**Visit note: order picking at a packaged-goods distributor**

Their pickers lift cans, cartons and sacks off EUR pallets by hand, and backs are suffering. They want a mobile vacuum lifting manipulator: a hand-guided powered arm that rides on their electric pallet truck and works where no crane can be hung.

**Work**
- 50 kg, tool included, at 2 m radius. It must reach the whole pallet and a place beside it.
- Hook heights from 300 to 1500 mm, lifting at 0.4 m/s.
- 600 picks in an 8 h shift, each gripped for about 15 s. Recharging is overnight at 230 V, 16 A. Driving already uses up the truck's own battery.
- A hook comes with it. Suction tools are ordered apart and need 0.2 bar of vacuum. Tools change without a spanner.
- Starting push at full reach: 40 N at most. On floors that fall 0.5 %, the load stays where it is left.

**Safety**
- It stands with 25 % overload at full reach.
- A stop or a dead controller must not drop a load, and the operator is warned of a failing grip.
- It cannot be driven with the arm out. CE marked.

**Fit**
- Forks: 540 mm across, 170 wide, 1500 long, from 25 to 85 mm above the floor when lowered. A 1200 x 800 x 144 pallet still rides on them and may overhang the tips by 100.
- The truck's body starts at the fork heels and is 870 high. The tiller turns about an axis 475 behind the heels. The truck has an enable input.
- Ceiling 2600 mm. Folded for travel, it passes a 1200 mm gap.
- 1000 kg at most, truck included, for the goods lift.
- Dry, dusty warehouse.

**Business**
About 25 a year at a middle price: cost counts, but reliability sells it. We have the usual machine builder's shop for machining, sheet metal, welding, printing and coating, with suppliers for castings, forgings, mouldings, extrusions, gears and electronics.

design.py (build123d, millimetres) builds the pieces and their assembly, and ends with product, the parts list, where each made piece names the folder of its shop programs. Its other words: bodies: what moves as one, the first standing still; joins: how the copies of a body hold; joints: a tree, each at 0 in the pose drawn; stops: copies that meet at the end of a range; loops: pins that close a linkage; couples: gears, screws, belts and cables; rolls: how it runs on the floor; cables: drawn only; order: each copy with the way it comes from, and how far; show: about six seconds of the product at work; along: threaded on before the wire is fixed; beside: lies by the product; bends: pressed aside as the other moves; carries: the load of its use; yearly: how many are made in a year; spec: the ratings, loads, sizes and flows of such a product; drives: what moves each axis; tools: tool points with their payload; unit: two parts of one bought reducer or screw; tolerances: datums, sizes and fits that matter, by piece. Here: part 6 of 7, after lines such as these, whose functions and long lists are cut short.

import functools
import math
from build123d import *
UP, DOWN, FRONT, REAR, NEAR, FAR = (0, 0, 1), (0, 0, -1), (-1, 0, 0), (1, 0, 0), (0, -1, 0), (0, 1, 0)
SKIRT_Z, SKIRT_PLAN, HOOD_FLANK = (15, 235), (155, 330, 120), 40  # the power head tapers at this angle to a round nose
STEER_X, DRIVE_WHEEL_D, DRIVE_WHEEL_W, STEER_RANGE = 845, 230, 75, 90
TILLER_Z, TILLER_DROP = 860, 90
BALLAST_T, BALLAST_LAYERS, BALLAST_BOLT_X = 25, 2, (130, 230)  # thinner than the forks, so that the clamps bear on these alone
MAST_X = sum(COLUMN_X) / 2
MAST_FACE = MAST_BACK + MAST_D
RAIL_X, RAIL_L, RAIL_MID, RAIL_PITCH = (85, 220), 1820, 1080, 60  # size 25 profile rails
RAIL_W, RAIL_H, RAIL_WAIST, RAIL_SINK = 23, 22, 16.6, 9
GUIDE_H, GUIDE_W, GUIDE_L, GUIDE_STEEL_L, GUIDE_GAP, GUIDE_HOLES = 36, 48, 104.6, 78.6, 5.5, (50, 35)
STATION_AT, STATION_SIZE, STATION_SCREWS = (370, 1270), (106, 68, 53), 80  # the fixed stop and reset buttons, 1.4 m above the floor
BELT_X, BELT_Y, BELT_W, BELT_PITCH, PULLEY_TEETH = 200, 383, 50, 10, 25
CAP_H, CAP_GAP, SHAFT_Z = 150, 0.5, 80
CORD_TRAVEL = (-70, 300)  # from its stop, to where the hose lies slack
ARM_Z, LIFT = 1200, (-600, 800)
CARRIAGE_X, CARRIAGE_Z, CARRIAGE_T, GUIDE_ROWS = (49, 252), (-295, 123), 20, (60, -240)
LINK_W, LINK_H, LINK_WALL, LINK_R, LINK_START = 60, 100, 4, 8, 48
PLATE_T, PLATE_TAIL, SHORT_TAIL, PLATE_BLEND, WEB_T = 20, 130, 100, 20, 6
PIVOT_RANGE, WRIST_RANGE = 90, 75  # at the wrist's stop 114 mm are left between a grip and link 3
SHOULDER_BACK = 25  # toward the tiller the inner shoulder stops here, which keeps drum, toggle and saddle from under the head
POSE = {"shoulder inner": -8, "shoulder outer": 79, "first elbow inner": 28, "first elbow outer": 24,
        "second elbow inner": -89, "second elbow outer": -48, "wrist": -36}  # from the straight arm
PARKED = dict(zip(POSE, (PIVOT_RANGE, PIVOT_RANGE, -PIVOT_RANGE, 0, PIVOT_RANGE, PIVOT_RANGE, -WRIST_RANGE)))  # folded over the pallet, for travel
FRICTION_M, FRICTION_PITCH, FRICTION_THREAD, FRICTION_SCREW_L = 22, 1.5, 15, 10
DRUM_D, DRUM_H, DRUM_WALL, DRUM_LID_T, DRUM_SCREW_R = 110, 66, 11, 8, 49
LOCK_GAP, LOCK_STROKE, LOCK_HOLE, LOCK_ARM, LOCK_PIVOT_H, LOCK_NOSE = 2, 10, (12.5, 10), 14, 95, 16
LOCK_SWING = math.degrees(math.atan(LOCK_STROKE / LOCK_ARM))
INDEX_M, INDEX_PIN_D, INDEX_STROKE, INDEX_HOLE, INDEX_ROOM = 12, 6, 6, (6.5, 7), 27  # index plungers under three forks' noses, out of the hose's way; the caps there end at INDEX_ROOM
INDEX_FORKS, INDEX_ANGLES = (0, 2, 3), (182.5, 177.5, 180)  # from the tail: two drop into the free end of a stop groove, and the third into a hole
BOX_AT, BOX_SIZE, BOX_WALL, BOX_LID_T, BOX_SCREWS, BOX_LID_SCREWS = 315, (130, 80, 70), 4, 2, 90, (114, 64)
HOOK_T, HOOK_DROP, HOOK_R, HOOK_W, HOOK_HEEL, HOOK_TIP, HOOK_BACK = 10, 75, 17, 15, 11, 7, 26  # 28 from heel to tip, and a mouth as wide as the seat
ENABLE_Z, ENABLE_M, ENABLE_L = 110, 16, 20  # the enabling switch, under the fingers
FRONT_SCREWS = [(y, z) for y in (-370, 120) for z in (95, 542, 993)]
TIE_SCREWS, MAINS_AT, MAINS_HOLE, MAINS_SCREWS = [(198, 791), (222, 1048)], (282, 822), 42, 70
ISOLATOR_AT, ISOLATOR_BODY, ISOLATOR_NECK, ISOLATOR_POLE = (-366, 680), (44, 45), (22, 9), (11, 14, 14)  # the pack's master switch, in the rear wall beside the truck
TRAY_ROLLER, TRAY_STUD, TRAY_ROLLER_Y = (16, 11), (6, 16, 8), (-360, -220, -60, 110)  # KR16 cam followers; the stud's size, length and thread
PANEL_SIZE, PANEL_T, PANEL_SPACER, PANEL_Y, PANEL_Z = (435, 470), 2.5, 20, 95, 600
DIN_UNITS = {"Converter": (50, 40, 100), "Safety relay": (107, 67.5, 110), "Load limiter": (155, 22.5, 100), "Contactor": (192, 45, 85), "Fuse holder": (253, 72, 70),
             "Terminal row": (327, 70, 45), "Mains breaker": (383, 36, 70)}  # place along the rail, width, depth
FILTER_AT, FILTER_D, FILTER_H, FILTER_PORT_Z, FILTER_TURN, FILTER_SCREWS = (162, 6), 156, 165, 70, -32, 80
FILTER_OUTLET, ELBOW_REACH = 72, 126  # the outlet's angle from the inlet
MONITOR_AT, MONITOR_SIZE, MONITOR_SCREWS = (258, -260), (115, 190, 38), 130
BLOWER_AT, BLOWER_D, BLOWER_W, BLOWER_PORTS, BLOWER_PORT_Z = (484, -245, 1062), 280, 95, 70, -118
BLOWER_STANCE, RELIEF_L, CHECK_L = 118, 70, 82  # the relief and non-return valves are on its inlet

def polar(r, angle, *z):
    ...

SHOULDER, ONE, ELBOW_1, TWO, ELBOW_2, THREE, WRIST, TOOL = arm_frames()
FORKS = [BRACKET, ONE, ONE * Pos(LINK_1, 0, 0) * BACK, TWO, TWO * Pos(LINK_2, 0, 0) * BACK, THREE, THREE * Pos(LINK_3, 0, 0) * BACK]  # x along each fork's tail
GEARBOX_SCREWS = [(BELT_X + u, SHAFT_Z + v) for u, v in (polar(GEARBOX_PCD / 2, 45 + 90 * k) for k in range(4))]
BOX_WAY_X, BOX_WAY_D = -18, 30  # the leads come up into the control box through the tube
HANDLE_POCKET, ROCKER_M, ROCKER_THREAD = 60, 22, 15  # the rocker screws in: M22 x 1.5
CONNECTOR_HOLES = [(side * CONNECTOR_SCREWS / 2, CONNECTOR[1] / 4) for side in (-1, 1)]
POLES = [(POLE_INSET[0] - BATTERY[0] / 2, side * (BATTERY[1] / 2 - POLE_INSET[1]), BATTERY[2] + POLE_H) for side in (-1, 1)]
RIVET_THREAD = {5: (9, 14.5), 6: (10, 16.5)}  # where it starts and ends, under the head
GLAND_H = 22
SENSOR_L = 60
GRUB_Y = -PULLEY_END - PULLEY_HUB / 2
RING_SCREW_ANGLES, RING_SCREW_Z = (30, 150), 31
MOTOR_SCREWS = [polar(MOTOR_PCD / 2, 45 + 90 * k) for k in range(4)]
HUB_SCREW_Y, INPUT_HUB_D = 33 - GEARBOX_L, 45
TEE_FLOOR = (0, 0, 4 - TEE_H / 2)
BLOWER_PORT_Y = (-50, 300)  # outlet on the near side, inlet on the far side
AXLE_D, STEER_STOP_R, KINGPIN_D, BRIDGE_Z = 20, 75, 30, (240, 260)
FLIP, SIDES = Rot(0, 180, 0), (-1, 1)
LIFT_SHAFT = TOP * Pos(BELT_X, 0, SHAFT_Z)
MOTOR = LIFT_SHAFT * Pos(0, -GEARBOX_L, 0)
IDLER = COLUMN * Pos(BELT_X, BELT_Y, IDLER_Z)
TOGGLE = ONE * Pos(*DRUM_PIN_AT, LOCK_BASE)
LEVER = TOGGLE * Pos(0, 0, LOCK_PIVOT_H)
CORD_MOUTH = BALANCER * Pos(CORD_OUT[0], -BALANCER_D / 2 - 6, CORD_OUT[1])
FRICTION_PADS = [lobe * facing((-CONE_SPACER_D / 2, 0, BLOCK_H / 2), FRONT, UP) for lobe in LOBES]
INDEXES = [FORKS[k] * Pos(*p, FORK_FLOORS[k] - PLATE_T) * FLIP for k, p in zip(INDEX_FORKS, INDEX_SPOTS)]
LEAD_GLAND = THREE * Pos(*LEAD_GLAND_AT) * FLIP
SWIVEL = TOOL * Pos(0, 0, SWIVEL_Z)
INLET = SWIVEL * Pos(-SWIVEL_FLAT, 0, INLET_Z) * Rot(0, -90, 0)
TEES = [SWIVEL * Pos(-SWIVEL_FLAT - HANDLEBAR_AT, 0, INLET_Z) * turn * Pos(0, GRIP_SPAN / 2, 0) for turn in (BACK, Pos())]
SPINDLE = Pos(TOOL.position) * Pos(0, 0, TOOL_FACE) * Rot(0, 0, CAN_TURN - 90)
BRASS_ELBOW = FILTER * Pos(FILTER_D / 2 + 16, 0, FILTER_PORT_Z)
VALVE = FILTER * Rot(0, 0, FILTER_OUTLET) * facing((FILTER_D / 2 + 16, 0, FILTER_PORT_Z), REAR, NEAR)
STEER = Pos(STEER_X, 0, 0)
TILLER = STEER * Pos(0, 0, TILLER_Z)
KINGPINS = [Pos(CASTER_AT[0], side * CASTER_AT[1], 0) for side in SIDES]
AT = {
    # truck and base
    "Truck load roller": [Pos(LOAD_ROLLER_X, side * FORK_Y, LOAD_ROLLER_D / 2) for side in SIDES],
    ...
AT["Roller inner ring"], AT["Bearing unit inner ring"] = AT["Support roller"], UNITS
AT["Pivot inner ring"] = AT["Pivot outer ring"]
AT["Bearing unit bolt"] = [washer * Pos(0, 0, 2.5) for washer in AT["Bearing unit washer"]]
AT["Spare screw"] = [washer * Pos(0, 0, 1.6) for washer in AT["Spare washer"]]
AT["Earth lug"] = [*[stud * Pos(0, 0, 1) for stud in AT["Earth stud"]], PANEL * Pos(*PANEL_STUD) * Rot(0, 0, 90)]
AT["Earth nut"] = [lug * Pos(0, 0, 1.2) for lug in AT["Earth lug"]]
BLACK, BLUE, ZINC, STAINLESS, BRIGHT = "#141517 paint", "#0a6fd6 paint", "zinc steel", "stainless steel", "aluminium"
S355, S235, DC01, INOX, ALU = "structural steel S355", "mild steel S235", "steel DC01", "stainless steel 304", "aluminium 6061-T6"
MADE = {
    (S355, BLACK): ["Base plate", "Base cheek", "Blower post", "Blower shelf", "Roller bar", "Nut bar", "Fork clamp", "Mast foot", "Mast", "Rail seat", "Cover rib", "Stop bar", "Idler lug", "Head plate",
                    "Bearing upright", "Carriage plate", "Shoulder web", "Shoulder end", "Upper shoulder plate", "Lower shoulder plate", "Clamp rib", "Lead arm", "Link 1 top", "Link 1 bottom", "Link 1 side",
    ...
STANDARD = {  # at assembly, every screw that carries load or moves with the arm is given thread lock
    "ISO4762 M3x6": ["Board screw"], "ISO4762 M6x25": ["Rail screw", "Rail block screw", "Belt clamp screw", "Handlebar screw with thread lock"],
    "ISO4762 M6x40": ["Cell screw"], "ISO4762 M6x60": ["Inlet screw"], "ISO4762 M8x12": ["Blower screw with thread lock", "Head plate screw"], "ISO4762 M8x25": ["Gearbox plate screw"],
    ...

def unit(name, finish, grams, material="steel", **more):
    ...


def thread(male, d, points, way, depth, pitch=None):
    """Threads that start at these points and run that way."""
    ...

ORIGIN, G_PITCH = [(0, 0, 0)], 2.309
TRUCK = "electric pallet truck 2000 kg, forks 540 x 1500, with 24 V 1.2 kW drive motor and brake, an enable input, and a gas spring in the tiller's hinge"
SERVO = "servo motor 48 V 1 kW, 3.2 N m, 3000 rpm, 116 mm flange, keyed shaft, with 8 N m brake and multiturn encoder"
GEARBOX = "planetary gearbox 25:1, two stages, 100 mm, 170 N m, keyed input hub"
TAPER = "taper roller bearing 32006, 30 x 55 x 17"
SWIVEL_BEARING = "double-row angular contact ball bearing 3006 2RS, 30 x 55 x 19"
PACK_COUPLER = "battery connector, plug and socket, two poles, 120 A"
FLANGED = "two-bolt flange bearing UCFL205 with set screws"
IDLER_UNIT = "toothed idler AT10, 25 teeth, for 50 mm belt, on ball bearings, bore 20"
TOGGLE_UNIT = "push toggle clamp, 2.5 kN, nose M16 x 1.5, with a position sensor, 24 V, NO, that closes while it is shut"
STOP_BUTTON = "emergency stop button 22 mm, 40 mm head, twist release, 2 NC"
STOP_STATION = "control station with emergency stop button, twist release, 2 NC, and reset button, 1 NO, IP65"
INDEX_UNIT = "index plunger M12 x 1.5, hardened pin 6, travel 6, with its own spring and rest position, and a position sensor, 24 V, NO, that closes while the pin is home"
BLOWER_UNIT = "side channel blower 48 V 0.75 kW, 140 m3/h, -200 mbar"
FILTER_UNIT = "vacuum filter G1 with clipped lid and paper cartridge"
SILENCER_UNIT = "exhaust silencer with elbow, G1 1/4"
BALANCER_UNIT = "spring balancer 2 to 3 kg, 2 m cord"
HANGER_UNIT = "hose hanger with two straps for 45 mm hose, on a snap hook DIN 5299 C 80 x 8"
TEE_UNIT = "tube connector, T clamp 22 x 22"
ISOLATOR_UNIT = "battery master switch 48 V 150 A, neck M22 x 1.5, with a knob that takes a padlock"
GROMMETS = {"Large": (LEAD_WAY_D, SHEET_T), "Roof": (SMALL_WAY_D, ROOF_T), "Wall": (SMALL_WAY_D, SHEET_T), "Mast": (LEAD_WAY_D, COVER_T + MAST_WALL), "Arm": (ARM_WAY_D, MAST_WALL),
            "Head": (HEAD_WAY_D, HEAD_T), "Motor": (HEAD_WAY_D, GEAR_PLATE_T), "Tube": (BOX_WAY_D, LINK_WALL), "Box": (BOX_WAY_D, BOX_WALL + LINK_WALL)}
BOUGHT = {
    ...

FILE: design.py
    "Medium friction spring": unit("stack of five disc springs DIN 2093 B 20, in series, 6.75 long when free, 690 N at 4.9", "blackened steel", 7.3, "spring steel"),
    "Light friction spring": unit("stack of seven disc springs DIN 2093 C 20, in series, 8.05 long when free, 250 N at 4.9", "blackened steel", 6.4, "spring steel"),
    "Friction screw": unit("set screw M22 x 1.5 x 10, flat end, hexagon socket, stainless, with a locking patch", STAINLESS, 24, "stainless steel",
                           threads=thread(True, FRICTION_M, ORIGIN, DOWN, FRICTION_SCREW_L, FRICTION_PITCH)),
    "Index plunger sensor": unit(INDEX_UNIT, "black plastic", 6, "PA6"), "Toggle sensor": unit(TOGGLE_UNIT, ZINC, 15),
    "Index plunger body": unit(INDEX_UNIT, "blackened steel", 20, threads=thread(True, INDEX_M, ORIGIN, DOWN, PLATE_T, 1.5)), "Index plunger pin": unit(INDEX_UNIT, "black plastic", 15),
    "Stop station": unit(STOP_STATION, "#e8c21a plastic", 210, "PC", threads=thread(False, 5, [(side * STATION_SCREWS / 2, 0, 0) for side in SIDES], UP, 12)),
    "Stop station head": unit(STOP_STATION, "#d0231b plastic", 14, "PA6"), "Reset button": unit(STOP_STATION, "#27479b plastic", 3, "PA6"),
    "Limit sensor": unit("inductive sensor M12, 24 V, PNP NC, 4 mm", "nickel", 35, "brass", threads=thread(True, 12, ORIGIN, DOWN, SENSOR_L, 1)),
    "Fold sensor": unit("inductive sensor M12, 24 V, PNP NO, 4 mm", "nickel", 35, "brass", threads=thread(True, 12, ORIGIN, DOWN, SENSOR_L, 1)),
    "Idler shim": unit("shim ring 20 x 28 x 1, steel, DIN 988", "steel", 2.4), "Spare washer": unit("large washer ISO 7093 M6, 6.4 x 18 x 1.6, stainless", STAINLESS, 2.8, "stainless steel"),
    "Idler pulley": unit(IDLER_UNIT, BRIGHT, 720, "aluminium"), "Idler inner ring": unit(IDLER_UNIT, "steel", 210),
    "Spindle circlip": unit("shaft circlip DIN 471 30 x 1.5, groove 28.6 x 1.6", "blackened steel", 3.3, "spring steel", flexible=True),
    "Lift belt": unit("timing belt AT10, 50 wide, steel cord, open, 4330 long", "#d9d6c8 plastic", 1300, "TPU", flexible=True),
    "Slot brush": unit("self-adhesive strip brush, nylon, 38 wide, 2009 long", "black plastic", 130, "PA6", flexible=True),
    "Shaft key": unit("parallel key DIN6885 A 8 x 7 x 25, steel C45", "steel", 10), "Pulley key": unit("parallel key DIN6885 A 8 x 7 x 50, steel C45", "steel", 21),
    "Drive pulley": unit("toothed pulley AT10, 25 teeth, for 50 mm belt, bore 25 with keyway", BRIGHT, 730, "aluminium", threads=thread(False, 8, [(25, GRUB_Y, 0)], FRONT, 12.5)),
    "Bearing unit housing": unit(FLANGED, "#2b4a6b paint", 535, "cast iron"),
    "Bearing unit inner ring": unit(FLANGED, "steel", 86, threads=[t for a in RING_SCREW_ANGLES for t in thread(False, 6, [polar(16.85, a, RING_SCREW_Z)], polar(-1, a, 0), 4.3)]),
    "Coupling": unit("rigid clamp coupling 25 x 25 with keyway, 55 x 66", "blackened steel", 930),
    "Gearbox case": unit(GEARBOX, BRIGHT, 2900, "aluminium", threads=thread(False, 8, [(x - BELT_X, 0, z - SHAFT_Z) for x, z in GEARBOX_SCREWS], FAR, -16)),
    "Gearbox ring gear": unit(GEARBOX, "#2a2c2e paint", 340), "Gearbox output": unit(GEARBOX, "steel", 2900),
    "Gearbox input": unit(GEARBOX, "steel", 480, threads=thread(False, 8, [(0, HUB_SCREW_Y, INPUT_HUB_D / 2)], DOWN, 10)),
    "Motor case": unit(SERVO, BLACK, 3000, "aluminium", threads=thread(False, 8, [(x, 0, z) for x, z in MOTOR_SCREWS], NEAR, 14)),
    "Motor stator": unit(SERVO, "copper", 3600), "Motor rotor": unit(SERVO, "steel", 2100), "Motor brake": unit(SERVO, "steel", 1100), "Motor encoder": unit(SERVO, "black plastic", 200, "PA6"),
    "Balancer case": unit(BALANCER_UNIT, "#4c4f53 paint", 900, "aluminium"), "Balancer face": unit(BALANCER_UNIT, "#b9bcbf paint", 90, "aluminium"),
    "Cord stop": unit("adjustable stop for a 4 mm cord", ZINC, 30), "Cord ferrule": unit("ferrule for a 4 mm cord", BRIGHT, 7, "aluminium"),
    "Snap hook": unit(HANGER_UNIT, ZINC, 65), "Hose hanger": unit(HANGER_UNIT, "black plastic", 30, "PA6"),
    "Lead tie": unit("nylon tie 3.6 wide, drawn tight round two leads", "black plastic", 0.7, "PA6", flexible=True),
    "Lead wrap": unit("self-amalgamating tape, 24 wide, wound", "black rubber", 6, "rubber"),
    "Lead branch": unit("heat-shrink branch boot, glue-lined, for two leads of 8 and two of 4", "black rubber", 4, "rubber"),
    "Pivot outer ring": unit(TAPER, "steel", 56), "Pivot inner ring": unit(TAPER, "steel", 114),
    "Pivot seal": unit("rotary shaft seal 40 x 55 x 7, type A, nbr", "black rubber", 12, "rubber"),
    "Inner seal": unit("rotary shaft seal 36 x 48 x 7, type A, nbr", "black rubber", 9, "rubber"),
    "Stop pin": unit("hardened pull dowel 10 m6 x 30 with M6 inner thread, steel, ISO 8735", "ground steel", 16, "hardened steel, 60 HRC"),
    **dict.fromkeys(("Hub pin", "Tool key"), unit("hardened dowel pin 5 m6 x 16, steel, ISO 8734", "ground steel", 2.5, "hardened steel, 60 HRC")),
    **{name: unit(f"blind rivet nut M{m}, flat head, sheet 3-5.5, steel", ZINC, grams, threads=thread(False, m, [(0, 0, -RIVET_THREAD[m][0])], DOWN, RIVET_THREAD[m][1] - RIVET_THREAD[m][0]))
       for name, m, grams in (("Small rivet nut", 5, 2.2), ("Rivet nut", 6, 4.7))},
    "Swivel outer ring": unit(SWIVEL_BEARING, "steel", 85), "Swivel inner ring": unit(SWIVEL_BEARING, "steel", 75),
    "Swivel seal": unit("rotary shaft seal 30 x 42 x 7, type A, nbr", "black rubber", 8, "rubber"),
    "Socket seal": unit("self-adhesive foam ring 32 x 24 x 4, closed-cell EPDM", "black rubber", 0.3, "foam"),
    "Hose cuff": unit("end of the 38 mm suction hose, EPDM", "black rubber", 15, "rubber"), "Hose clip": unit("worm drive hose clip 32 to 50, 9 wide", STAINLESS, 18, "stainless steel"),
    "Saddle clip": unit("worm drive hose clip 40 to 60, 9 wide", STAINLESS, 20, "stainless steel"),
    "Toggle body": unit(TOGGLE_UNIT, ZINC, 190, threads=thread(True, LOCK_NOSE, ORIGIN, DOWN, DRUM_LID_T, 1.5)),
    "Toggle plunger": unit(TOGGLE_UNIT, ZINC, 110), "Toggle lever": unit(TOGGLE_UNIT, ZINC, 110), "Toggle grip": unit(TOGGLE_UNIT, "#d8322a plastic", 25, "PVC"),
    "Cable clip": unit("cable clip 16 mm, rubber-lined, for M5", "black rubber", 8), "Small clip": unit("cable clip 10 mm, rubber-lined, for M5", "black rubber", 6),
    "Flat clip": unit("cable clip for two leads of 8 side by side, rubber-lined, for M5", "black rubber", 7),
    "Stop button body": unit(STOP_BUTTON, "#e8c21a plastic", 14, "PA6", threads=thread(True, 22, [(0, 0, -0.5)], DOWN, 12.5, 1.5)),
    "Stop button head": unit(STOP_BUTTON, "#d0231b plastic", 14, "PA6"), "Stop button nut": unit(STOP_BUTTON, "grey plastic", 4, "PA6", threads=thread(False, 22, [(0, 0, -8)], UP, 6, 1.5)),
    "Junction block": unit("junction block, sixteen spring terminals, self-adhesive", "#e07b1a plastic", 18, "PA6"),
    "Stop button contacts": unit(STOP_BUTTON, "black plastic", 28, "PA6"),
    "Load cell": unit("flat load cell 200 kg, two bridges of 350 ohm, 2 mV/V, 95 x 30", STAINLESS, 1150, "stainless steel"),
    "Tee clamp": unit(TEE_UNIT, "black plastic", 70, "PA6-GF30", threads=thread(False, 5, [TEE_FLOOR], UP, 4)),
    "Tee screw": unit(TEE_UNIT, ZINC, 3, threads=thread(True, 5, ORIGIN, UP, 4)), "Grip": unit("rubber grip for 22 mm tube, 102 long", "black rubber", 35, "rubber"),
    "Lock pin": unit("ball lock pin 8 x 50, round handle, stainless, 28 kN double shear", STAINLESS, 45, "stainless steel"),
    "Hook grip": unit("grip tape, 25 wide, wound", "black rubber", 25, "rubber"),
    "Handle rocker": unit("thumb rocker with two keys, Hall effect, 5 V, M22 x 1.5", "black plastic", 40, "PA6", threads=thread(True, ROCKER_M, ORIGIN, DOWN, 12, 1.5)),
    "Enabling switch": unit("three-position enabling switch, two contacts, 24 V, M16 x 1", "black rubber", 9, "PA6", threads=thread(True, ENABLE_M, ORIGIN, DOWN, ENABLE_L, 1)),
    **{f"{name} grommet": unit(f"push-in grommet with a snap lip, hole {hole}, for a wall of {wall}", "black rubber", 5, "rubber") for name, (hole, wall) in GROMMETS.items()},
    "Lower vent mat": unit("dust filter mat of open-cell foam, 3 thick, with a magnetic edge, 376 x 173", "black rubber", 55, "foam"),
    "Upper vent mat": unit("dust filter mat of open-cell foam, 3 thick, with a magnetic edge, 376 x 76", "black rubber", 43, "foam"),
    "Tie mount": unit("cable tie mount, M6", "black plastic", 5, "PA6", threads=thread(False, 6, ORIGIN, UP, 12)),
    "Mains inlet": unit("panel inlet 230 V 16 A, two poles and earth", "#1660b8 plastic", 70, "PA6", threads=thread(False, 6, [(0, side * MAINS_SCREWS / 2, 0) for side in SIDES], DOWN, 12)),
    "Earth stud": unit("earthing stud for stud welding, M6 x 15 on a 14 mm collar, steel 4.8", "steel", 4, S235, threads=thread(True, 6, [(0, 0, 2)], UP, 14)),
    "Earth lug": unit("ring terminal M6 for 2.5 mm2, tinned copper", "nickel", 2, "copper"),
    "Battery": unit("pure-lead AGM battery 12 V 80 Ah, charge current up to 40 A", "#3a3d40 plastic", 25000, "ABS", threads=thread(False, 8, POLES, DOWN, 12)),
    "Pack fuse": unit("battery terminal fuse 58 V 100 A", "black plastic", 45, "PA6"),
    **{name: unit(f"battery terminal screw M8 x {length} with an insulated head", "black plastic", grams, threads=thread(True, 8, ORIGIN, DOWN, length))
       for name, length, grams in (("Pole screw", 10, 14), ("Fuse screw", 30, 21))},
    "Tray roller": unit("cam follower KR16, 16 x 11, stud 6 h7 x 16 with 8 of M6 thread, 3 kN", "steel", 19, threads=thread(True, TRAY_STUD[0], [(0, 0, -TRAY_STUD[1])], UP, TRAY_STUD[2])),
    "Hold sleeve": unit("rubber tube 16 x 22, EPDM, 168 long", "black rubber", 35, "rubber"),
    "Isolator body": unit(ISOLATOR_UNIT, "black plastic", 170, "PA6", threads=thread(True, ISOLATOR_NECK[0], ORIGIN, UP, ISOLATOR_NECK[1], 1.5)),
    "Isolator nut": unit(ISOLATOR_UNIT, "black plastic", 3, "PA6", threads=thread(False, ISOLATOR_NECK[0], ORIGIN, UP, 5, 1.5)), "Isolator knob": unit(ISOLATOR_UNIT, "#d0231b plastic", 10, "PA6"),
    "Edge trim": unit("self-adhesive edge trim for 2 mm sheet, 164 long", "black rubber", 7, "rubber"),
    "Pack socket": unit(PACK_COUPLER, "#27479b plastic", 90, "PC", threads=thread(False, 5, [(*p, 0) for p in CONNECTOR_HOLES], DOWN, 12)), "Pack plug": unit(PACK_COUPLER, "#27479b plastic", 90, "PC"),
    "Panel spacer": unit("hexagon standoff M5 x 20, female-female, 8 across flats, brass", "brass", 7, "brass",
                         threads=thread(False, 5, ORIGIN, UP, PANEL_SPACER / 2) + thread(False, 5, [(0, 0, PANEL_SPACER)], DOWN, PANEL_SPACER / 2)),
    "Servo drive": unit("servo drive 48 V, 30 A, 80 A peak, with brake output, safe torque off, safe direction and limited speed, braking resistor, and a load torque monitor with an upper and a lower contact", BRIGHT, 950, "aluminium"),
    "Blower drive": unit("brushless motor drive 48 V 20 A, RS-485, with a running contact and a cut-off at 42 V", BRIGHT, 900, "aluminium"),
    "Charger": unit("battery charger 230 V to 48 V 30 A, with cut-out, and a drive-away contact that opens while it is on the mains", BRIGHT, 3200, "aluminium"),
    "DIN rail": unit("DIN rail EN 60715, 35 x 7.5, 410 long", ZINC, 140),

    "Converter": unit("DIN rail converter 48 V to 24 V 5 A", "#8d9296 plastic", 500, "PC"), "Safety relay": unit("configurable safety relay 24 V, twenty inputs, eight outputs, monitored reset", "#e8c21a plastic", 380, "PC"),
    "Load limiter": unit("load limiter for one strain gauge bridge, 24 V, self-monitoring, two force-guided contacts, set to 60 kg", "#e8c21a plastic", 160, "PC"),
    "Contactor": unit("contactor 48 V 80 A, coil 24 V, with a mirror contact and precharge resistor", "#c8cbcd plastic", 480, "PC"), "Fuse holder": unit("fuse holder, four poles with a comb busbar, 63 A, 25 A, 6 A and 40 A", "#e3e3df plastic", 340, "PC"),
    "Terminal row": unit("terminal blocks, three linked ways of 16 mm2, and three earth ways that clamp on the rail", "#8d9296 plastic", 200, "PA6"),
    "Mains breaker": unit("residual current breaker with overload trip, 230 V 16 A, 30 mA", "#e3e3df plastic", 220, "PC"),
    "Filter case": unit(FILTER_UNIT, BLACK, 1900, threads=[*thread(False, 6, [(side * FILTER_SCREWS / 2, 0, 0) for side in SIDES], UP, 11),
                                                           *[t for a in (0, FILTER_OUTLET) for t in thread(False, 33, [polar(FILTER_D / 2 + 16, a, FILTER_PORT_Z)], polar(-1, a, 0), 14, G_PITCH)]]),
    "Filter cartridge": unit(FILTER_UNIT, "#e9e2c8 plastic", 250, "paper"), "Filter clip": unit(FILTER_UNIT, ZINC, 25),
    "Brass elbow": unit("hose elbow G1 for 38 mm hose, brass", "brass", 480, "brass", threads=thread(True, 33, ORIGIN, FRONT, 12, G_PITCH)),
    "Release valve": unit("vacuum release valve 3/2, G1, 24 V 8 W, vents only when it is powered", "#2a2c2e paint", 620, "aluminium", threads=thread(True, 33, ORIGIN, DOWN, 12, G_PITCH)),
    "Vacuum switch": unit("vacuum switch with gauge display, 24 V, 0 to -1 bar", "black plastic", 60, "PA6", threads=thread(False, 6, ORIGIN, UP, 12)),
    "Vacuum alarm": unit("vacuum loss alarm 24 V with its own cell, 95 dB, arms at -150 mbar, sounds at -120, with a reset input", "#2a2c2e plastic", 110, "ABS", threads=thread(False, 6, ORIGIN, UP, 12)),
    "Relief valve": unit("vacuum relief valve on a tee, G1 1/4, opens at -200 mbar", BRIGHT, 520, "aluminium",
                         threads=thread(True, 42, ORIGIN, DOWN, 14, G_PITCH) + thread(False, 42, [(0, 0, RELIEF_L)], DOWN, 20, G_PITCH)),
    "Non-return valve": unit("non-return valve for vacuum, G1 1/4, soft seat, with a tail for 38 mm hose", BRIGHT, 260, "aluminium", threads=thread(True, 42, ORIGIN, DOWN, 14, G_PITCH)),
    "Battery monitor": unit("battery monitor 48 V with key switch and deep-discharge cut-off", "#e4e4e0 plastic", 450, "ABS",
                            threads=thread(False, 6, [(0, side * MONITOR_SCREWS / 2, 0) for side in SIDES], UP, 12)),
    "Blower case": unit(BLOWER_UNIT, "#b4b8b8 paint", 8500, "aluminium",
                        threads=[t for side, y in zip((1, -1), BLOWER_PORT_Y) for t in thread(False, 42, [(side * BLOWER_PORTS, y, BLOWER_PORT_Z)], (0, side, 0), 20, G_PITCH)]),
    "Blower motor": unit(BLOWER_UNIT, "#b4b8b8 paint", 7500, "aluminium"),
    "Exhaust elbow": unit(SILENCER_UNIT, BLACK, 700, threads=thread(True, 42, ORIGIN, FRONT, 14, G_PITCH)), "Silencer": unit(SILENCER_UNIT, ZINC, 800),
    "Truck chassis": unit(TRUCK, BLACK, 144000), "Truck skirt": unit(TRUCK, BLACK, 12000), "Truck side panels": unit(TRUCK, "#1b1c1e plastic", 4000, "ABS"),
    "Truck rear cover": unit(TRUCK, "#1673d2 plastic", 3000, "ABS"), "Truck battery": unit(TRUCK, "black plastic", 75000, "PP"), "Truck drive unit": unit(TRUCK, BLACK, 36000),
    "Truck drive wheel": unit(TRUCK, "#6b4a22 plastic", 7000), "Truck load roller": unit(TRUCK, "#6b4a22 plastic", 1400), "Truck caster": unit(TRUCK, "#6b4a22 plastic", 1100),
    "Truck tiller": unit(TRUCK, BLACK, 5000), "Truck tiller pod": unit(TRUCK, "#85898c plastic", 700, "ABS"), "Truck belly button": unit(TRUCK, "#d0231b plastic", 100, "ABS"),
    "Truck caster fork": unit(TRUCK, BLACK, 2700), "Truck side plate": unit(TRUCK, ZINC, 600), "Truck bolt": unit(TRUCK, ZINC, 40),
    "Pallet": unit("EUR pallet 1200 x 800", "pine", 24000, "pine", prop=True),
    "Jerrycan": unit("jerrycan 20 l, full", "#0b63e0 plastic", 21000, "HDPE", prop=True), "Jerrycan cap": unit("jerrycan 20 l, full", "black plastic", 25, "HDPE", prop=True),
}
PIECES = {name: {"folder": name.lower().replace(" ", "_"), "material": material, "finish": finish} for (material, finish), names in MADE.items() for name in names}
PIECES.update({name: {"bought": size} for size, names in STANDARD.items() for name in names}, **BOUGHT)
for size, names in STANDARD.items():  # button screws are stainless
    if size.startswith("ISO7380"):
        PIECES.update({name: {"bought": size, "finish": STAINLESS} for name in names})
for name in ("Gearbox plate screw", "Head plate screw", "Balancer screw"):
    PIECES[name]["finish"] = ZINC


def some(name, *numbers):
    return [f"{name}-{n}" for n in numbers]


def every(*names):
    return [f"{name}-{n + 1}" for name in names for n in range(len(AT.get(name, [name])))]


def spot(frame, *p):
    return [round(v, 2) for v in (frame * Pos(*p)).position]


def heading(frame, *v):
    return [round(a, 5) for a in (frame * Pos(*v)).position - frame.position]


# ---- Each pivot: the fork carries shaft and inner rings, the block the outer rings and seals
MEMBERS = ["carriage", "shoulder", "link 1", "first elbow", "link 2", "second elbow", "link 3", "head"]
FORK_OF, BLOCK_OF = [MEMBERS[k] for k in (0, 2, 2, 4, 4, 6, 6)], [MEMBERS[k] for k in (1, 1, 3, 3, 5, 5, 7)]
SHAFTS = every("Shoulder shaft", "Elbow shaft")
SPACERS = every("Shoulder spacer", "Elbow spacer")
CAPS = ["Upper cap-1", "Lock drum-1", *every("Upper cap")[1:]]
LOWER_CAPS = ["Small preload cap-1", "Preload cap-1", *every("Small preload cap")[1:], *every("Preload cap")[1:]]
UPPER_PLATES = ["Upper shoulder plate-1", "Link 1 top-1", "Link 1 top-1", *every("Upper fork plate")]
LOWER_PLATES = every("Lower shoulder plate", "Link 1 bottom", "Link 1 lock plate", "Lock fork plate", "Lower fork plate")
UPPER_BLOCKS = [*some("Pivot block", 2, 2, 3, 3, 4, 4), "Wrist block-1"]
LOWER_BLOCKS = [*some("Pivot block", 1, 1), *UPPER_BLOCKS[2:]]
PADS_OF = [(1, 3), (2, 4), *[(n,) for n in range(5, 10)]]  # each shoulder pivot has two
FRICTION_SET = [every("Friction pad"), every("Heavy friction spring", "Medium friction spring", "Light friction spring"), every("Friction screw")]
BACK_STOPS = every("Stop pin")[-2:]
INDEX_LOCKS = dict(zip(("shoulder lock", "inner elbow lock", "outer elbow lock"), INDEX_FORKS))  # and the pivot that each holds


def pair(name, k):
    return some(name, 2 * k + 1, 2 * k + 2)


BODIES = {
    "frame": ["Base plate-1"],
    "carriage": every("Carriage plate", "Shoulder web", "Shoulder end", "Upper shoulder plate", "Lower shoulder plate", "Clamp rib", "Rail block", "Rail block screw", "Belt clamp", "Belt clamp screw",
                      "Tension screw", "Lead arm", "Flat clip") + ["Chain end-2", *pair("Chain screw", 1), "Cable clip-4", *some("Clip screw", 4, 5), "Lead branch-1", *BACK_STOPS],
    "shoulder": some("Pivot block", 1, 2) + every("Shoulder pilot"),
    "link 1": every("Link 1 top", "Link 1 bottom", "Link 1 lock plate", "Link 1 side", "Link 1 belly", "Link 1 deep end", "Link 1 short end", "Drum lid", "Drum lid screw", "Toggle body", "Toggle sensor")
    + ["Fold buffer-1", "Hose saddle-1", *pair("Saddle screw with thread lock", 0), "Saddle clip-1", "Cable clip-1", "Clip screw-1", "Lead branch-2", "Lead wrap-1"],
    "first elbow": ["Pivot block-3"],
    "link 2": every("Link 2 tube", "Tube spacer", "Fold stop", "Fold stop screw", "Catch peg") + UPPER_PLATES[3:5] + LOWER_PLATES[3:5] + pair("Tube end", 0)
    + ["Hose saddle-2", *pair("Saddle screw with thread lock", 1), "Saddle clip-2", "Cable clip-2", "Clip screw-2", "Lead branch-3", "Lead wrap-2", "Small rivet nut-1", *some("Rivet nut", 1, 2, 3)],
    "second elbow": ["Pivot block-4"],
    "link 3": every("Link 3 tube", "Control box", "Control box lid", "Box washer", "Box screw", "Tube grommet", "Box grommet", "Box lid screw", "Stop button body", "Stop button head", "Stop button nut", "Stop button contacts",
                    "Junction block", "Catch socket", "Fold sensor", "Holster", "Holster screw")
    + UPPER_PLATES[5:] + LOWER_PLATES[5:] + pair("Tube end", 1) + ["Cable clip-3", "Clip screw-3", "Small rivet nut-2", *some("Rivet nut", 4, 5, 6, 7), "Lead gland-2"],
    "head": every("Wrist block", "Head bracket", "Bracket screw", "Load cell", "Cell screw", "Hub screw", "Swivel body", "Swivel outer ring", "Bearing retainer", "Retainer screw",
                  "Hub pin", "Swivel seal", "Inlet O-ring", "Inlet block", "Inlet screw", "Handlebar", "Handlebar screw with thread lock", "Tee clamp", "Tee screw", "Grip post", "Grip")
    + ["Hose cuff-1", "Hose clip-1"],
    "tool": every("Tool spindle", "Swivel inner ring", "Spindle circlip", "Socket seal", "Lock pin", "Hook shank", "Tool key", "Hook", "Hook grip", "Jerrycan", "Jerrycan cap"),
    "handle": every("Handle body", "Handle rocker", "Enabling switch") + ["Lead gland-1"],
    "hose hanger": every("Snap hook", "Hose hanger", "Cord stop", "Cord ferrule"),
    "lock lever": every("Toggle lever", "Toggle grip"),
    "lock plunger": every("Toggle plunger"),
    "lift shaft": every("Drive shaft", "Shaft key", "Pulley key", "Drive pulley", "Pulley set screw", "Bearing unit inner ring", "Ring set screw", "Coupling", "Gearbox output"),
    "lift rotor": every("Motor rotor", "Motor key", "Gearbox input", "Hub set screw"),
    "idler": every("Idler pulley"),
    "steering unit": every("Truck drive unit"),
    "tiller": every("Truck tiller", "Truck tiller pod", "Truck belly button"),
}
for k in range(len(FORKS)):
    BODIES[FORK_OF[k]] += [SHAFTS[k], SPACERS[k], CAPS[k], LOWER_CAPS[k], *pair("Stop pin", k), *pair("Pivot inner ring", k), *pair("Pivot screw with thread lock", k), *pair("Cap screw", k)]
    BODIES[BLOCK_OF[k]] += pair("Pivot outer ring", k) + pair("Pivot seal", k) + pair("Inner seal", k) + [copies[n - 1] for copies in FRICTION_SET for n in PADS_OF[k]]
for (name, k), body, sensor, pin in zip(INDEX_LOCKS.items(), every("Index plunger body"), every("Index plunger sensor"), every("Index plunger pin")):
    BODIES[FORK_OF[k]] += [body, sensor]
    BODIES[name] = [pin]
CASTER_FORKS = {f"truck caster {n}": f"caster swivel {n}" for n in (1, 2)}
BODIES.update({name: [copy] for name, copy in zip(CASTER_FORKS.values(), every("Truck caster fork"))})
WHEELS = {"drive wheel": ("Truck drive wheel-1", STEER * Pos(0, 0, DRIVE_WHEEL_D / 2))}
for name in ("Truck load roller", "Truck caster", "Support roller"):
    WHEELS.update({copy.lower().replace("-", " "): (copy, at) for copy, at in zip(every(name), AT[name])})
BODIES.update({name: [copy] for name, (copy, _) in WHEELS.items()})


def hinge(name, on, moves, frame, axis, **more):
    return {"name": name, "type": "hinge", "on": on, "moves": moves, "at": spot(frame, 0, 0, 0), "axis": heading(frame, *axis), **more}


RANGES = {**dict.fromkeys(POSE, (-PIVOT_RANGE, PIVOT_RANGE)), "shoulder inner": (-SHOULDER_BACK, PIVOT_RANGE), "wrist": (-WRIST_RANGE, WRIST_RANGE)}
PIVOT_ENDS = {name: [end - angle for end in RANGES[name]] for name, angle in POSE.items()}
BOX_WAY = THREE * Pos(BOX_AT + BOX_WAY_X, 0, 0)
# The arm swings past the cabinet only when it is raised, and past the hanging hose only when it is not curled; the second elbow folds only until its links meet.
MAKE_ROOM = {"shoulder inner": {"lift": 600, "shoulder outer": -30}, "second elbow outer": {"second elbow inner": -POSE["second elbow inner"]}}
AT_PARK = {name: PARKED[name] - POSE[name] for name in reversed(POSE)}
# For travel the empty arm is folded to its stops over the pallet: three index plungers and the toggle clamp lock the four inner pivots, and the catch holds link 3 to link 2.
#   Each of the five has a sensor, and the truck neither drives nor raises its forks until all are closed.
JOINTS = [
    {"name": "lift", "type": "slide", "on": "frame", "moves": "carriage", "at": [MAST_X, MAST_FACE + RAIL_H / 2, ARM_Z], "axis": UP, "range": LIFT},
    *[hinge(name, MEMBERS[k], MEMBERS[k + 1], FORKS[k] * Pos(0, 0, LINK_H / 2), UP, range=PIVOT_ENDS[name], after=MAKE_ROOM.get(name, {}),
            holds_by=[f"Friction pad-{PADS_OF[k][-1]}", SPACERS[k]]) for k, name in enumerate(POSE)],
    *[{"name": name, "type": "slide", "on": FORK_OF[k], "moves": name, "at": spot(at, 0, 0, 0), "axis": heading(at, *DOWN), "range": [0, INDEX_STROKE], "after": AT_PARK,
       "holds_by": [body, *BODIES[name]]} for (name, k), at, body in zip(INDEX_LOCKS.items(), INDEXES, every("Index plunger body"))],
    hinge("tool swivel", "head", "tool", SWIVEL, UP),
    {"name": "handle", "type": "ball", "on": "link 3", "moves": "handle", "at": spot(LEAD_GLAND, 0, 0, GLAND_H), "axis": UP, "slack": True, "holds_by": "hand"},  # hangs on its lead
    {"name": "balancer cord", "type": "cord", "on": "frame", "moves": "hose hanger", "at": spot(CORD_MOUTH, 0, 0, 0), "axis": DOWN, "range": CORD_TRAVEL, "holds_by": "load"},  # the hose's weight moves it
    hinge("lock lever", "link 1", "lock lever", LEVER * Pos(-LOCK_ARM, 0, 0), FAR, range=[0, LOCK_SWING], after=AT_PARK, holds_by=["Toggle body-1", "Toggle lever-1"]),
    {"name": "lock plunger", "type": "slide", "on": "link 1", "moves": "lock plunger", "at": spot(TOGGLE, 0, 0, 0), "axis": DOWN, "range": [0, LOCK_STROKE], "after": AT_PARK},
    hinge("lift shaft", "frame", "lift shaft", LIFT_SHAFT * Pos(0, BELT_Y, 0), FAR),
    hinge("lift rotor", "frame", "lift rotor", MOTOR, FAR),
    hinge("idler", "frame", "idler", IDLER, FAR),
    hinge("steering", "frame", "steering unit", STEER * Pos(0, 0, SKIRT_Z[1]), UP, range=[-STEER_RANGE, STEER_RANGE]),
    hinge("tiller", "steering unit", "tiller", TILLER, FAR, range=[0, TILLER_DROP], holds_by=["Truck drive unit-1", "Truck tiller-1"]),
    *[hinge(name, "frame", name, pin * Pos(0, 0, BRIDGE_Z[0]), UP) for name, pin in zip(CASTER_FORKS.values(), KINGPINS)],
    *[hinge(name, {"drive wheel": "steering unit", **CASTER_FORKS}.get(name, "frame"), name, at, FAR) for name, (_, at) in WHEELS.items()],
]
STOPS = [
    {"joint": "lift", "at": LIFT[0], "between": ["Carriage plate-1", "End buffer-1"]}, {"joint": "lift", "at": LIFT[1], "between": ["Carriage plate-1", "End buffer-3"]},
    *[{"joint": name, "at": end, "between": [BACK_STOPS[0] if k == n == 0 else pair("Stop pin", k)[0], UPPER_BLOCKS[k]]} for k, name in enumerate(POSE) for n, end in enumerate(PIVOT_ENDS[name])],
    *[{"joint": "lock lever", "at": end, "between": ["Toggle lever-1", "Toggle body-1"]} for end in (0, LOCK_SWING)],
    *[{"joint": name, "at": end, "between": [*BODIES[name], body]} for name, body in zip(INDEX_LOCKS, every("Index plunger body")) for end in (0, INDEX_STROKE)],
    *[{"joint": "steering", "at": side * STEER_RANGE, "between": ["Truck drive unit-1", "Truck chassis-1"]} for side in SIDES],
]


def joined(how, base, *copies):
    return [[copy, base, how] for copy in copies]


def joined_in_turn(how, these, those):
    return [[a, b, how] for a, b in zip(these, those)]


TUBES = ["Link 2 tube-1"] * 2 + ["Link 3 tube-1"] * 2
JOINS = [
    *joined("weld", "Base plate-1", *every("Base cheek", "Blower post")), *joined("weld", "Blower shelf-1", *every("Blower post")),
    *joined("weld", "Mast-1", *every("Mast foot", "Head plate", "Rail seat", "Cover rib", "Stop bar")), *joined("weld", "Mast foot-1", *every("Idler lug")),
    *joined("weld", "Head plate-1", *every("Bearing upright")),
    *joined("weld", "Carriage plate-1", *every("Shoulder web", "Upper shoulder plate", "Lower shoulder plate", "Clamp rib", "Lead arm")),
    *[join for wall in every("Shoulder web", "Shoulder end") for join in joined("weld", wall, *every("Upper shoulder plate", "Lower shoulder plate"))],
    *joined("weld", "Shoulder end-1", *every("Shoulder web")),
    *[join for side in every("Link 1 side") for join in joined("weld", side, *every("Link 1 top", "Link 1 bottom", "Link 1 lock plate", "Link 1 belly", "Link 1 deep end", "Link 1 short end"))],
    *joined("weld", "Link 1 top-1", *every("Link 1 deep end", "Link 1 short end")), *joined_in_turn("weld", every("Link 1 deep end", "Link 1 short end"), LOWER_PLATES[1:3]),
    *joined("weld", "Link 1 belly-1", *LOWER_PLATES[1:3]),
    *[join for plates in (UPPER_PLATES[3:], LOWER_PLATES[3:], every("Tube end")) for join in joined_in_turn("weld", plates, TUBES)],
    *joined("weld", "Cabinet floor-1", *every("Cabinet shell", "Corner post", "Tray guide")), *joined("weld", "Cabinet roof-1", *every("Cabinet shell", "Corner post")),
    *joined("weld", "Cabinet deck-1", "Cabinet shell-1"), *[join for side in every("Tray side") for join in joined("weld", side, *every("Tray floor", "Tray tier"))],
    *joined("weld", "Tray floor-1", "Tray dog-1"), *joined("weld", "Hook shank-1", "Hook-1"), *joined("weld", "Link 2 tube-1", "Tube spacer-1"), *joined_in_turn("weld", every("Earth stud"), every("Cabinet shell", "Cabinet cover")),
    *joined("crimp", "Link 2 tube-1", "Small rivet nut-1", *some("Rivet nut", 1, 2, 3)), *joined("crimp", "Link 3 tube-1", "Small rivet nut-2", *some("Rivet nut", 4, 5, 6, 7)),
    *joined("press", "Rear cover-1", *every("Strip nut", "Spare nut", "Clip nut")), *joined("press", "Motor rotor-1", "Motor key-1"), *joined("press", "Hook shank-1", "Tool key-1"),
    *[[nut, "Corner post-1" if y < 0 else "Cabinet shell-1", "press"] for nut, (y, _) in zip(every("Front nut"), FRONT_SCREWS)],
    *joined_in_turn("press", every("Side nut"), ["Corner post-1"] * 2 + ["Cabinet shell-1"] * 2 + ["Cabinet deck-1"] * 3),
    *joined_in_turn("press", every("Door nut"), ["Corner post-1"] * 2 + ["Cabinet shell-1"] * 2), *joined("press", "Backplate-1", *every("Board standoff", "Unit nut", "Backplate earth stud")),
    *[[copy, owner, "press"] for k in range(len(FORKS)) for name in ("Pivot outer ring", "Pivot seal", "Inner seal") for copy, owner in zip(pair(name, k), (UPPER_BLOCKS[k], LOWER_BLOCKS[k]))],
    *joined_in_turn("press", every("Stop pin")[::2], UPPER_PLATES + UPPER_PLATES[:1]), *joined_in_turn("press", every("Stop pin")[1::2], LOWER_PLATES + LOWER_PLATES[:1]),
    *[join for pilot in every("Shoulder pilot") for join in joined("press", pilot, *some("Pivot block", 1, 2))],
    *joined("press", "Tool spindle-1", *every("Swivel inner ring")), *joined_in_turn("press", every("Grip"), every("Grip post")),
    *joined("press", "Drive shaft-1", "Shaft key-2", "Pulley key-1"), *joined("press", "Gearbox output-1", "Shaft key-1"), *joined("press", "Swivel body-1", "Hub pin-1", "Swivel seal-1"),
    *joined_in_turn("press", every("Hose cuff"), every("Inlet block", "Release valve", "Non-return valve", "Brass elbow")), *joined_in_turn("clamp", every("Hose clip"), every("Hose cuff")),
    *joined_in_turn("clamp", every("Saddle clip"), every("Hose saddle")), *joined_in_turn("press", every("Hold sleeve"), every("Hold bar")),
    *joined("press", "Isolator body-1", "Isolator knob-1"),  # the knob is pushed on the switch's spindle once the nut is tight
    *joined("glue", "Cabinet shell-1", *every("Lower vent mat", "Upper vent mat")),  # they cling by their magnetic edges
    # The coupling and the tees come with their own clamp screws, of which only the tees' ends are drawn
    *joined("clamp", "Drive shaft-1", "Coupling-1"), *joined("clamp", "Gearbox output-1", "Coupling-1"),
    *joined_in_turn("clamp", every("Tee clamp"), every("Handlebar")), *joined_in_turn("clamp", every("Tee clamp"), every("Grip post")),
    *joined("glue", "Tray tier-1", "Edge trim-1"), *joined("glue", "Control box-1", *every("Junction block")), *joined("glue", "Tool spindle-1", "Socket seal-1"), *joined_in_turn("glue", every("Slot brush"), every("Front cover", "Rear cover")),
    *joined("snap", "Tool spindle-1", "Spindle circlip-1", "Lock pin-1"),  # the pin's balls are drawn in at a button
    *joined_in_turn("snap", every("Large grommet", "Roof grommet", "Wall grommet"), every("Cabinet deck", "Cabinet shell", "Cabinet shell", "Cabinet roof", "Cabinet shell", "Cabinet shell")),
    *joined("snap", "Mast-1", *every("Mast grommet", "Arm grommet")), *joined("snap", "Head plate-1", "Head grommet-1"), *joined("snap", "Gearbox plate-1", "Motor grommet-1"),
    *joined("snap", "Link 3 tube-1", "Tube grommet-1", "Box grommet-1"),
    *joined("snap", "DIN rail-1", *every(*DIN_UNITS)), *joined("glue", "Hook shank-1", "Hook grip-1"),  # the grip is adhesive tape
    *joined_in_turn("rests", every("Battery"), ["Tray floor-1"] * 2 + ["Tray tier-1"] * 2),
    *[["Tray floor-1", roller, "rests"] for roller in every("Tray roller")],
    *joined("linked", "Snap hook-1", "Hose hanger-1"),
    *joined("linked", "Hook-1", "Jerrycan-1"),  # the can only hangs in the open hook
]


def put(copies, way=UP, travel=60):
    return {"put": copies, "from": way, "travel": travel}


def fit(name, way=UP, travel=60):
    return put(every(*name.split(", ")), way, travel)


def group(name, first, *steps):
    return {"group": name, "steps": [{"put": first}, *steps]}


def each(copies, places, way, travel):
    """One step a copy, each from that way in its own frame."""
    return [put([copy], heading(at, *way), travel) for copy, at in zip(copies, places)]


def own_way(name, travel, way=UP):
    return each(every(name), AT[name], way, travel)


def load_block(*pivots):
    """The lower inner seals and bearings, the spacers, the upper ones, the outer seals, and the friction pads."""
    upper, lower = [[put([pair(name, k)[end] for k in pivots for name in names], way, 40) for names in (("Inner seal",), ("Pivot outer ring", "Pivot inner ring"))] for end, way in enumerate((UP, DOWN))]
    return [*lower, put([SPACERS[k] for k in pivots], UP, 200), *upper,
            *[put([pair("Pivot seal", k)[end] for k in pivots], way, 40) for end, way in enumerate((UP, DOWN))],
            *[put([copies[n - 1] for n in PADS_OF[k]], heading(FRICTION_PADS[PADS_OF[k][0] - 1], *UP), 30) for k in pivots for copies in FRICTION_SET]]


def close_pivot(k, *more_pins):
    top, bottom = pair("Pivot screw with thread lock", k)
    pins = [*pair("Stop pin", k), *more_pins]
    return [put([SHAFTS[k], *pins[::2]], UP, 260), put([CAPS[k]], UP, 40), put([top, *pair("Cap screw", k)], UP, 110),
            put(pins[1::2], DOWN, 40), put([LOWER_CAPS[k]], DOWN, 40), put([bottom], DOWN, 40)]


def link_group(name, tube, k, *inside):
    return group(name, [tube], *inside, *each(pair("Tube end", k), FORKS[3 + 2 * k:], FRONT, 20), put(UPPER_PLATES[3 + 2 * k:5 + 2 * k]), put(LOWER_PLATES[3 + 2 * k:5 + 2 * k], DOWN))


def earth_point(n, way, travel):
    return [put([f"{name}-{n}"], way, travel) for name in ("Earth lug", "Earth nut")]


def by_path(copies, *moves):
    return {"put": copies, "path": list(moves)}


UNDER_BLOCKS = [screw for screw, at in zip(every("Rail screw"), AT["Rail screw"]) if any(abs(at.position.Z - ARM_Z - row) < GUIDE_L / 2 + 5 for row in GUIDE_ROWS)]
ORDER = [
    {"put": ["Base plate-1"]}, fit("Base cheek", DOWN), fit("Blower post"), fit("Blower shelf"), fit("Floor sensor", UP, 80),
    group("mast", ["Mast-1"], fit("Rail seat", FAR), fit("Mast foot", DOWN), fit("Head plate"), put(every("Cover rib")[:5], FRONT), put(every("Cover rib")[5:], REAR), fit("Stop bar", FAR, 200),
          fit("Idler lug", FAR, 200), fit("Bearing upright")),
    put(["@mast"]), fit("Foot bolt", DOWN),
    group("rails", every("Rail", "Rail block")), put(["@rails"], FAR, 250),
    {**put(UNDER_BLOCKS, FAR, 200), "aside": {guide: [0, 0, 2 * RAIL_PITCH] for guide in every("Rail block")}},
    put([screw for screw in every("Rail screw") if screw not in UNDER_BLOCKS], FAR, 200),
    put(some("End buffer", 1, 2)), put(some("End buffer", 3, 4), DOWN), fit("Limit sensor, Arm grommet", FAR, 200), fit("Head grommet"),
    put(["Chain end-1"], FAR, 200), put(pair("Chain screw", 0), FAR, 200),
    group("carriage", ["Carriage plate-1"], fit("Shoulder web, Clamp rib, Lead arm", FAR), fit("Shoulder end", FAR), fit("Upper shoulder plate, Lower shoulder plate", FAR, 220)),
    put(["@carriage"], FAR, 200), fit("Rail block screw", FAR, 240),
    by_path(every("Idler pulley", "Idler inner ring"), [0, 0, 140], [0, 200, 0]), *[by_path([shim], [-80, 0, 0], [0, 200, 0]) for shim in every("Idler shim")],
    fit("Idler bolt", FAR, 140), by_path(["Idler nut-1"], [0, -29, 0], [-100, 0, 0]),
    group("lift shaft", ["Drive shaft-1"], fit("Pulley key"), fit("Drive pulley", FAR, 160), fit("Pulley set screw", REAR),
          put(["Bearing unit housing-1", "Bearing unit inner ring-1"], NEAR, 280), put(["Bearing unit housing-2", "Bearing unit inner ring-2"], FAR),
          *own_way("Ring set screw", 30), put(["Shaft key-2"]), fit("Coupling", NEAR)),
    put(["@lift shaft"], UP, 160), *own_way("Bearing unit washer", 40), *own_way("Bearing unit bolt", 40),
    {"put": ["Lift belt-1"], "in_place": "threaded"},
    group("belt clamps", every("Belt clamp"), *own_way("Tension screw", 110)), by_path(["@belt clamps"], [10, 0, 0], [0, 120, 0]), fit("Belt clamp screw", FRONT),
    fit("Gearbox plate"), fit("Gearbox plate screw", DOWN), fit("Motor grommet", NEAR),
    group("motor", every("Motor case", "Motor stator", "Motor rotor", "Motor brake", "Motor encoder"), fit("Motor key", UP, 12)),
    group("gearmotor", every("Gearbox case", "Gearbox ring gear", "Gearbox output", "Gearbox input"), put(["Shaft key-1"], UP, 12),
          put(["@motor"], NEAR), fit("Motor screw", FAR, 45), fit("Hub set screw")),
    put(["@gearmotor"], NEAR), by_path(some("Gearbox screw", 1, 4), [0, 40, 0], [150, 0, 0]), by_path(some("Gearbox screw", 2, 3), [0, 40, 0], [-220, 0, 0]),
    fit("Balancer case, Balancer face", NEAR), fit("Balancer screw", NEAR, 70),
    put(["Chain end-2"], FAR, 100), put(pair("Chain screw", 1), FAR, 100),
    fit("Flat clip", FAR, 100), put(["Clip screw-5"], FAR, 100), put(["Cable clip-4"], DOWN, 40), put(["Clip screw-4"], DOWN, 40),
    group("front cover", ["Front cover-1"], put(["Slot brush-1"], NEAR, 10)), put(["@front cover"], FRONT, 280), fit("Front cover screw", FRONT), fit("Side cover", NEAR), fit("Side cover screw, Mast grommet", NEAR),
    group("rear cover", ["Rear cover-1"], fit("Strip nut, Spare nut", NEAR, 10), put(["Slot brush-2"], NEAR, 10), fit("Column strip, Spare washer", FAR), fit("Strip screw, Spare screw", FAR),
          fit("Clip nut", FRONT, 10), fit("Stop station, Stop station head, Reset button, Small clip", REAR), fit("Station screw", FRONT, 20), fit("Small clip screw", REAR, 20)),
    put(["@rear cover"], (1, 1, 0), 280), fit("Rear cover screw", REAR),
    fit("Head cap", UP, 160), fit("Head cap screw"), fit("Head plate screw", DOWN),

    group("shoulder", ["Pivot block-1"], fit("Shoulder pilot"), put(["Pivot block-2"]), *load_block(0, 1)), put(["@shoulder"], FAR, 120), *close_pivot(0, *BACK_STOPS),
    group("link 1", ["Link 1 top-1"], fit("Link 1 side", DOWN), fit("Link 1 deep end, Link 1 short end", DOWN, 230), fit("Link 1 bottom, Link 1 lock plate", DOWN), fit("Link 1 belly", DOWN, 130)),
    put(["@link 1"], heading(ONE, *REAR), 120), *close_pivot(1),
    fit("Drum lid"), fit("Drum lid screw"), fit("Toggle body, Toggle sensor, Toggle plunger, Toggle lever, Toggle grip", UP, 110),
    group("first elbow", ["Pivot block-3"], *load_block(2, 3)), put(["@first elbow"], heading(ONE, *REAR), 120), *close_pivot(2),
    link_group("link 2", "Link 2 tube-1", 0, fit("Tube spacer", heading(TWO, *FRONT), 110)), put(["@link 2"], heading(TWO, *REAR), 120), *close_pivot(3),
    group("second elbow", ["Pivot block-4"], *load_block(4, 5)), put(["@second elbow"], heading(ELBOW_2, *REAR), 120), *close_pivot(4),
    link_group("link 3", "Link 3 tube-1", 1), put(["@link 3"], heading(THREE, *REAR), 120), *close_pivot(5),
    group("wrist", ["Wrist block-1"], *load_block(6)), put(["@wrist"], heading(WRIST, *REAR), 120), *close_pivot(6),
    *[put([f"Index plunger {part}-{n + 1}" for part in ("body", "sensor", "pin")], heading(at, *UP), 40) for n, at in enumerate(INDEXES)],
    fit("Head bracket", DOWN), fit("Bracket screw", DOWN), fit("Load cell"), fit("Cell screw"),
    group("spindle", ["Tool spindle-1"], fit("Bearing retainer"), fit("Swivel outer ring, Swivel inner ring"), fit("Spindle circlip", UP, 15), fit("Socket seal", DOWN, 30)),
    group("swivel", ["Swivel body-1"], fit("Hub pin", UP, 20), fit("Swivel seal", DOWN, 40), put(["@spindle"], DOWN), fit("Retainer screw", DOWN),
          *[fit(name, heading(INLET, *UP), 90) for name in ("Inlet O-ring", "Inlet block", "Inlet screw")]),
    put(["@swivel"], DOWN), fit("Hub screw"), *own_way("Handlebar", 40), fit("Handlebar screw with thread lock", heading(INLET, *UP), 40),
    *[put([f"Tee clamp-{n + 1}", f"Tee screw-{n + 1}"], heading(tee, *FAR)) for n, tee in enumerate(TEES)], fit("Grip post", UP, 80), fit("Grip", UP, 110),
    group("hook", ["Hook shank-1"], fit("Hook", DOWN), fit("Tool key", heading(SPINDLE, *FAR), 20), {"put": ["Hook grip-1"], "in_place": "wound"}), put(["@hook"], DOWN), fit("Lock pin", heading(SPINDLE, *REAR), 70),
    *own_way("Rivet nut", 30), *own_way("Small rivet nut", 30), put(["Lead gland-2"], DOWN, 20),
    fit("Hose saddle"), fit("Saddle screw with thread lock"), *own_way("Cable clip", 40)[:3], *own_way("Clip screw", 40)[:3], fit("Fold buffer", heading(ONE, *FAR), 20),
    fit("Catch peg", heading(TWO, *FAR), 30), fit("Catch socket, Fold sensor", heading(THREE, *FAR), 30), fit("Holster", heading(THREE, *NEAR), 30), fit("Holster screw", heading(THREE, *NEAR)),
    fit("Fold stop", heading(TWO, *FAR)), fit("Fold stop screw", heading(TWO, *NEAR), 90),
    fit("Control box"), fit("Box washer", UP, 80), fit("Box screw", UP, 80), fit("Tube grommet", DOWN, 20), fit("Box grommet", UP, 80),
    fit("Stop button body, Stop button head", heading(THREE, *NEAR)),
    by_path(["Stop button nut-1"], heading(THREE, 0, 12, 0), [0, 0, 60]), fit("Stop button contacts, Junction block", UP, 80), fit("Control box lid"), fit("Box lid screw"),
    group("handle", ["Handle body-1"], fit("Handle rocker", UP, 70), fit("Enabling switch", FAR, 30), put(["Lead gland-1"], FRONT)), put(["@handle"], DOWN),

    group("shell", ["Cabinet shell-1"], put(some("Front nut", 4, 5, 6), REAR, 10), put([*some("Side nut", 3, 4), *some("Door nut", 3, 4)], FAR, 10)),
    group("post", ["Corner post-1"], put(some("Front nut", 1, 2, 3), REAR, 10), put([*some("Side nut", 1, 2), *some("Door nut", 1, 2)], FAR, 10)),
    group("deck", ["Cabinet deck-1"], put(some("Side nut", 5, 6, 7), FAR, 10), put(["Large grommet-1"], UP, 12), fit("Pack socket, Pack plug", DOWN, 10), fit("Socket screw", UP, 20)),  # the plug is the pack's, and is pushed in after the tray
    group("filter", every("Filter case", "Filter cartridge", "Filter clip"), fit("Brass elbow", heading(BRASS_ELBOW, *REAR)), fit("Release valve", heading(VALVE, *UP))),  # on the bench, where both can turn
    group("cabinet", ["Cabinet floor-1"], fit("Tray guide"), put(["@shell"]), put(["@deck"], UP, 560), put(["@post"], (-1, -1, 0)), fit("Cabinet roof"), put(["Earth stud-1"], FRONT, 300),
          *own_way("Tray roller", 30), *own_way("Tray roller nut", 10), *earth_point(1, FRONT, 300), by_path(["Isolator body-1"], [-20, 0, 0], [0, 80, 0], [-300, 0, 0]), fit("Isolator nut", REAR, 20), fit("Isolator knob", REAR, 20),
          put(some("Large grommet", 2, 3), FAR, 12), fit("Roof grommet", UP, 12), *own_way("Wall grommet", 12),
          fit("Vacuum switch, Vacuum alarm, Battery monitor"), put(["@filter"]),
          by_path(some("Roof screw", 1, 2, 3, 4), [0, 0, -40], [-330, 0, 0]), by_path(some("Roof screw", 5, 6), [0, 0, -40], [0, -60, 0], [-330, 0, 0]),
          fit("Panel spacer", FRONT), fit("Spacer screw", REAR), fit("Lower vent mat, Upper vent mat", REAR)),
    put(["@cabinet"], NEAR, 600), fit("Floor screw"),
    group("backplate", ["Backplate-1"], fit("Board standoff, Unit nut, Backplate earth stud", REAR, 20), *earth_point(3, FRONT, 20), fit("Servo drive, Blower drive, Charger, DIN rail, Control board", FRONT),
          fit("Unit screw with thread lock, Board screw", FRONT, 100), put(every(*DIN_UNITS), FRONT, 20)),
    put(["@backplate"], FRONT, 320), fit("Panel screw", FRONT, 300),
    group("cover", ["Cabinet cover-1"], put(["Earth stud-2"], FAR, 20), *earth_point(2, FAR, 20), fit("Tie mount, Mains inlet", FAR), fit("Fitting screw", NEAR)),
    put(["@cover"], NEAR, 600), fit("Cabinet front screw", FRONT), fit("Cabinet side screw", NEAR),
    *[group(f"hold bar {n}", [f"Hold bar-{n}"], put([f"Hold sleeve-{n}"], REAR, 180)) for n in (1, 2, 3, 4)],
    group("tray", ["Tray floor-1"], fit("Tray dog", DOWN), put(["Tray side-1"], FRONT), put(["Tray side-2"], REAR), fit("Tray tier", UP, 280), fit("Edge trim", UP, 20),
          put(["Battery-2"], NEAR, 540), put(["Battery-1"], NEAR, 280), *[by_path([f"@hold bar {n}"], [0, 0, 12], [0, -420, 0]) for n in (2, 1)],
          put(["Pack fuse-2", "Hold bar-5"], NEAR), put(["Fuse screw-2", *some("Pole screw", 1, 2, 3)], UP, 320),
          put(pair("Battery", 1), UP, 280), put(["@hold bar 3"]), put(["@hold bar 4"]), put(["Pack fuse-1"]), put(["Fuse screw-1", *some("Pole screw", 4, 5, 6)]), *own_way("Hold bar screw", 20)),
    put(["@tray"], NEAR, 560), fit("Tray stop", NEAR), fit("Tray stop screw", UP, 32), fit("Battery door", NEAR), fit("Door screw", NEAR), fit("Door latch", NEAR), fit("Latch screw", NEAR),
    group("blower", every("Blower case", "Blower motor"), fit("Relief valve", FAR, 30), fit("Non-return valve", FAR, 30), fit("Exhaust elbow, Silencer", NEAR)),  # on the bench, where all can turn
    fit("Blower mount"), put(["@blower"]), fit("Blower screw with thread lock", UP, 30),
    *own_way("Hose cuff", 40), *own_way("Hose clip", 40), *[put([clip], heading(link, *REAR), 15) for clip, link in zip(every("Saddle clip"), (ONE, TWO))],
    fit("Cord stop, Cord ferrule", DOWN), fit("Snap hook, Hose hanger", NEAR),
    fit("Lead branch", DOWN, 40), {"put": every("Lead wrap"), "in_place": "wound"}, {"put": every("Lead tie"), "in_place": "tied"},

    fit("Nut bar, Roller washer", DOWN, 100), fit("Support roller, Roller inner ring", DOWN, 100), *[group(f"roller bar {k + 1}", [f"Roller bar-{k + 1}"], put(pair("Jack lock nut", k)), put(pair("Jack screw", k))) for k in (0, 1)],
    put(["@roller bar 1"], NEAR), put(["@roller bar 2"], FAR), *own_way("Roller bolt", 90), *own_way("Eye bolt", 40),
    *[put([f"Middle ballast-{k + 1}", *pair("Side ballast", k)], DOWN, 100) for k in range(BALLAST_LAYERS)], fit("Ballast bolt", DOWN, 80),
    put([copy for name, piece in BOUGHT.items() if piece["bought"] == TRUCK for copy in every(name)], REAR, 1800),
    fit("Fork clamp", DOWN), fit("Clamp bolt", DOWN, 100),  # with the forks raised; with them lowered, the support rollers are then jacked to the floor and clamped
    fit("Pallet", FRONT, 1300), by_path(every("Jerrycan", "Jerrycan cap"), [0, 0, HOOK_R], heading(SPINDLE, -160, 0, 0)),
]

# ---- Cables and hoses
def via(body, frame, *points):
    """Points on a cable's way; a fourth value fixes its direction there."""
    return [[body, spot(frame, *p[:3]), heading(frame, *p[3]) if p[3:] else None] for p in points]


def cable(d, finish, *parts):
    through = [point for part in parts for point in part]
    for before, point, after in zip(through, through[1:], through[2:]):
        steps = [(Vector(b[1]) - Vector(a[1])).normalized() for a, b in ((before, point), (point, after))]
        point[2] = point[2] or [round(v, 3) for v in (steps[0] + steps[1]).normalized()]
    return {"d": d, "finish": finish, "through": through}


def fixed(*points):
    return via("frame", Pos(), *points)
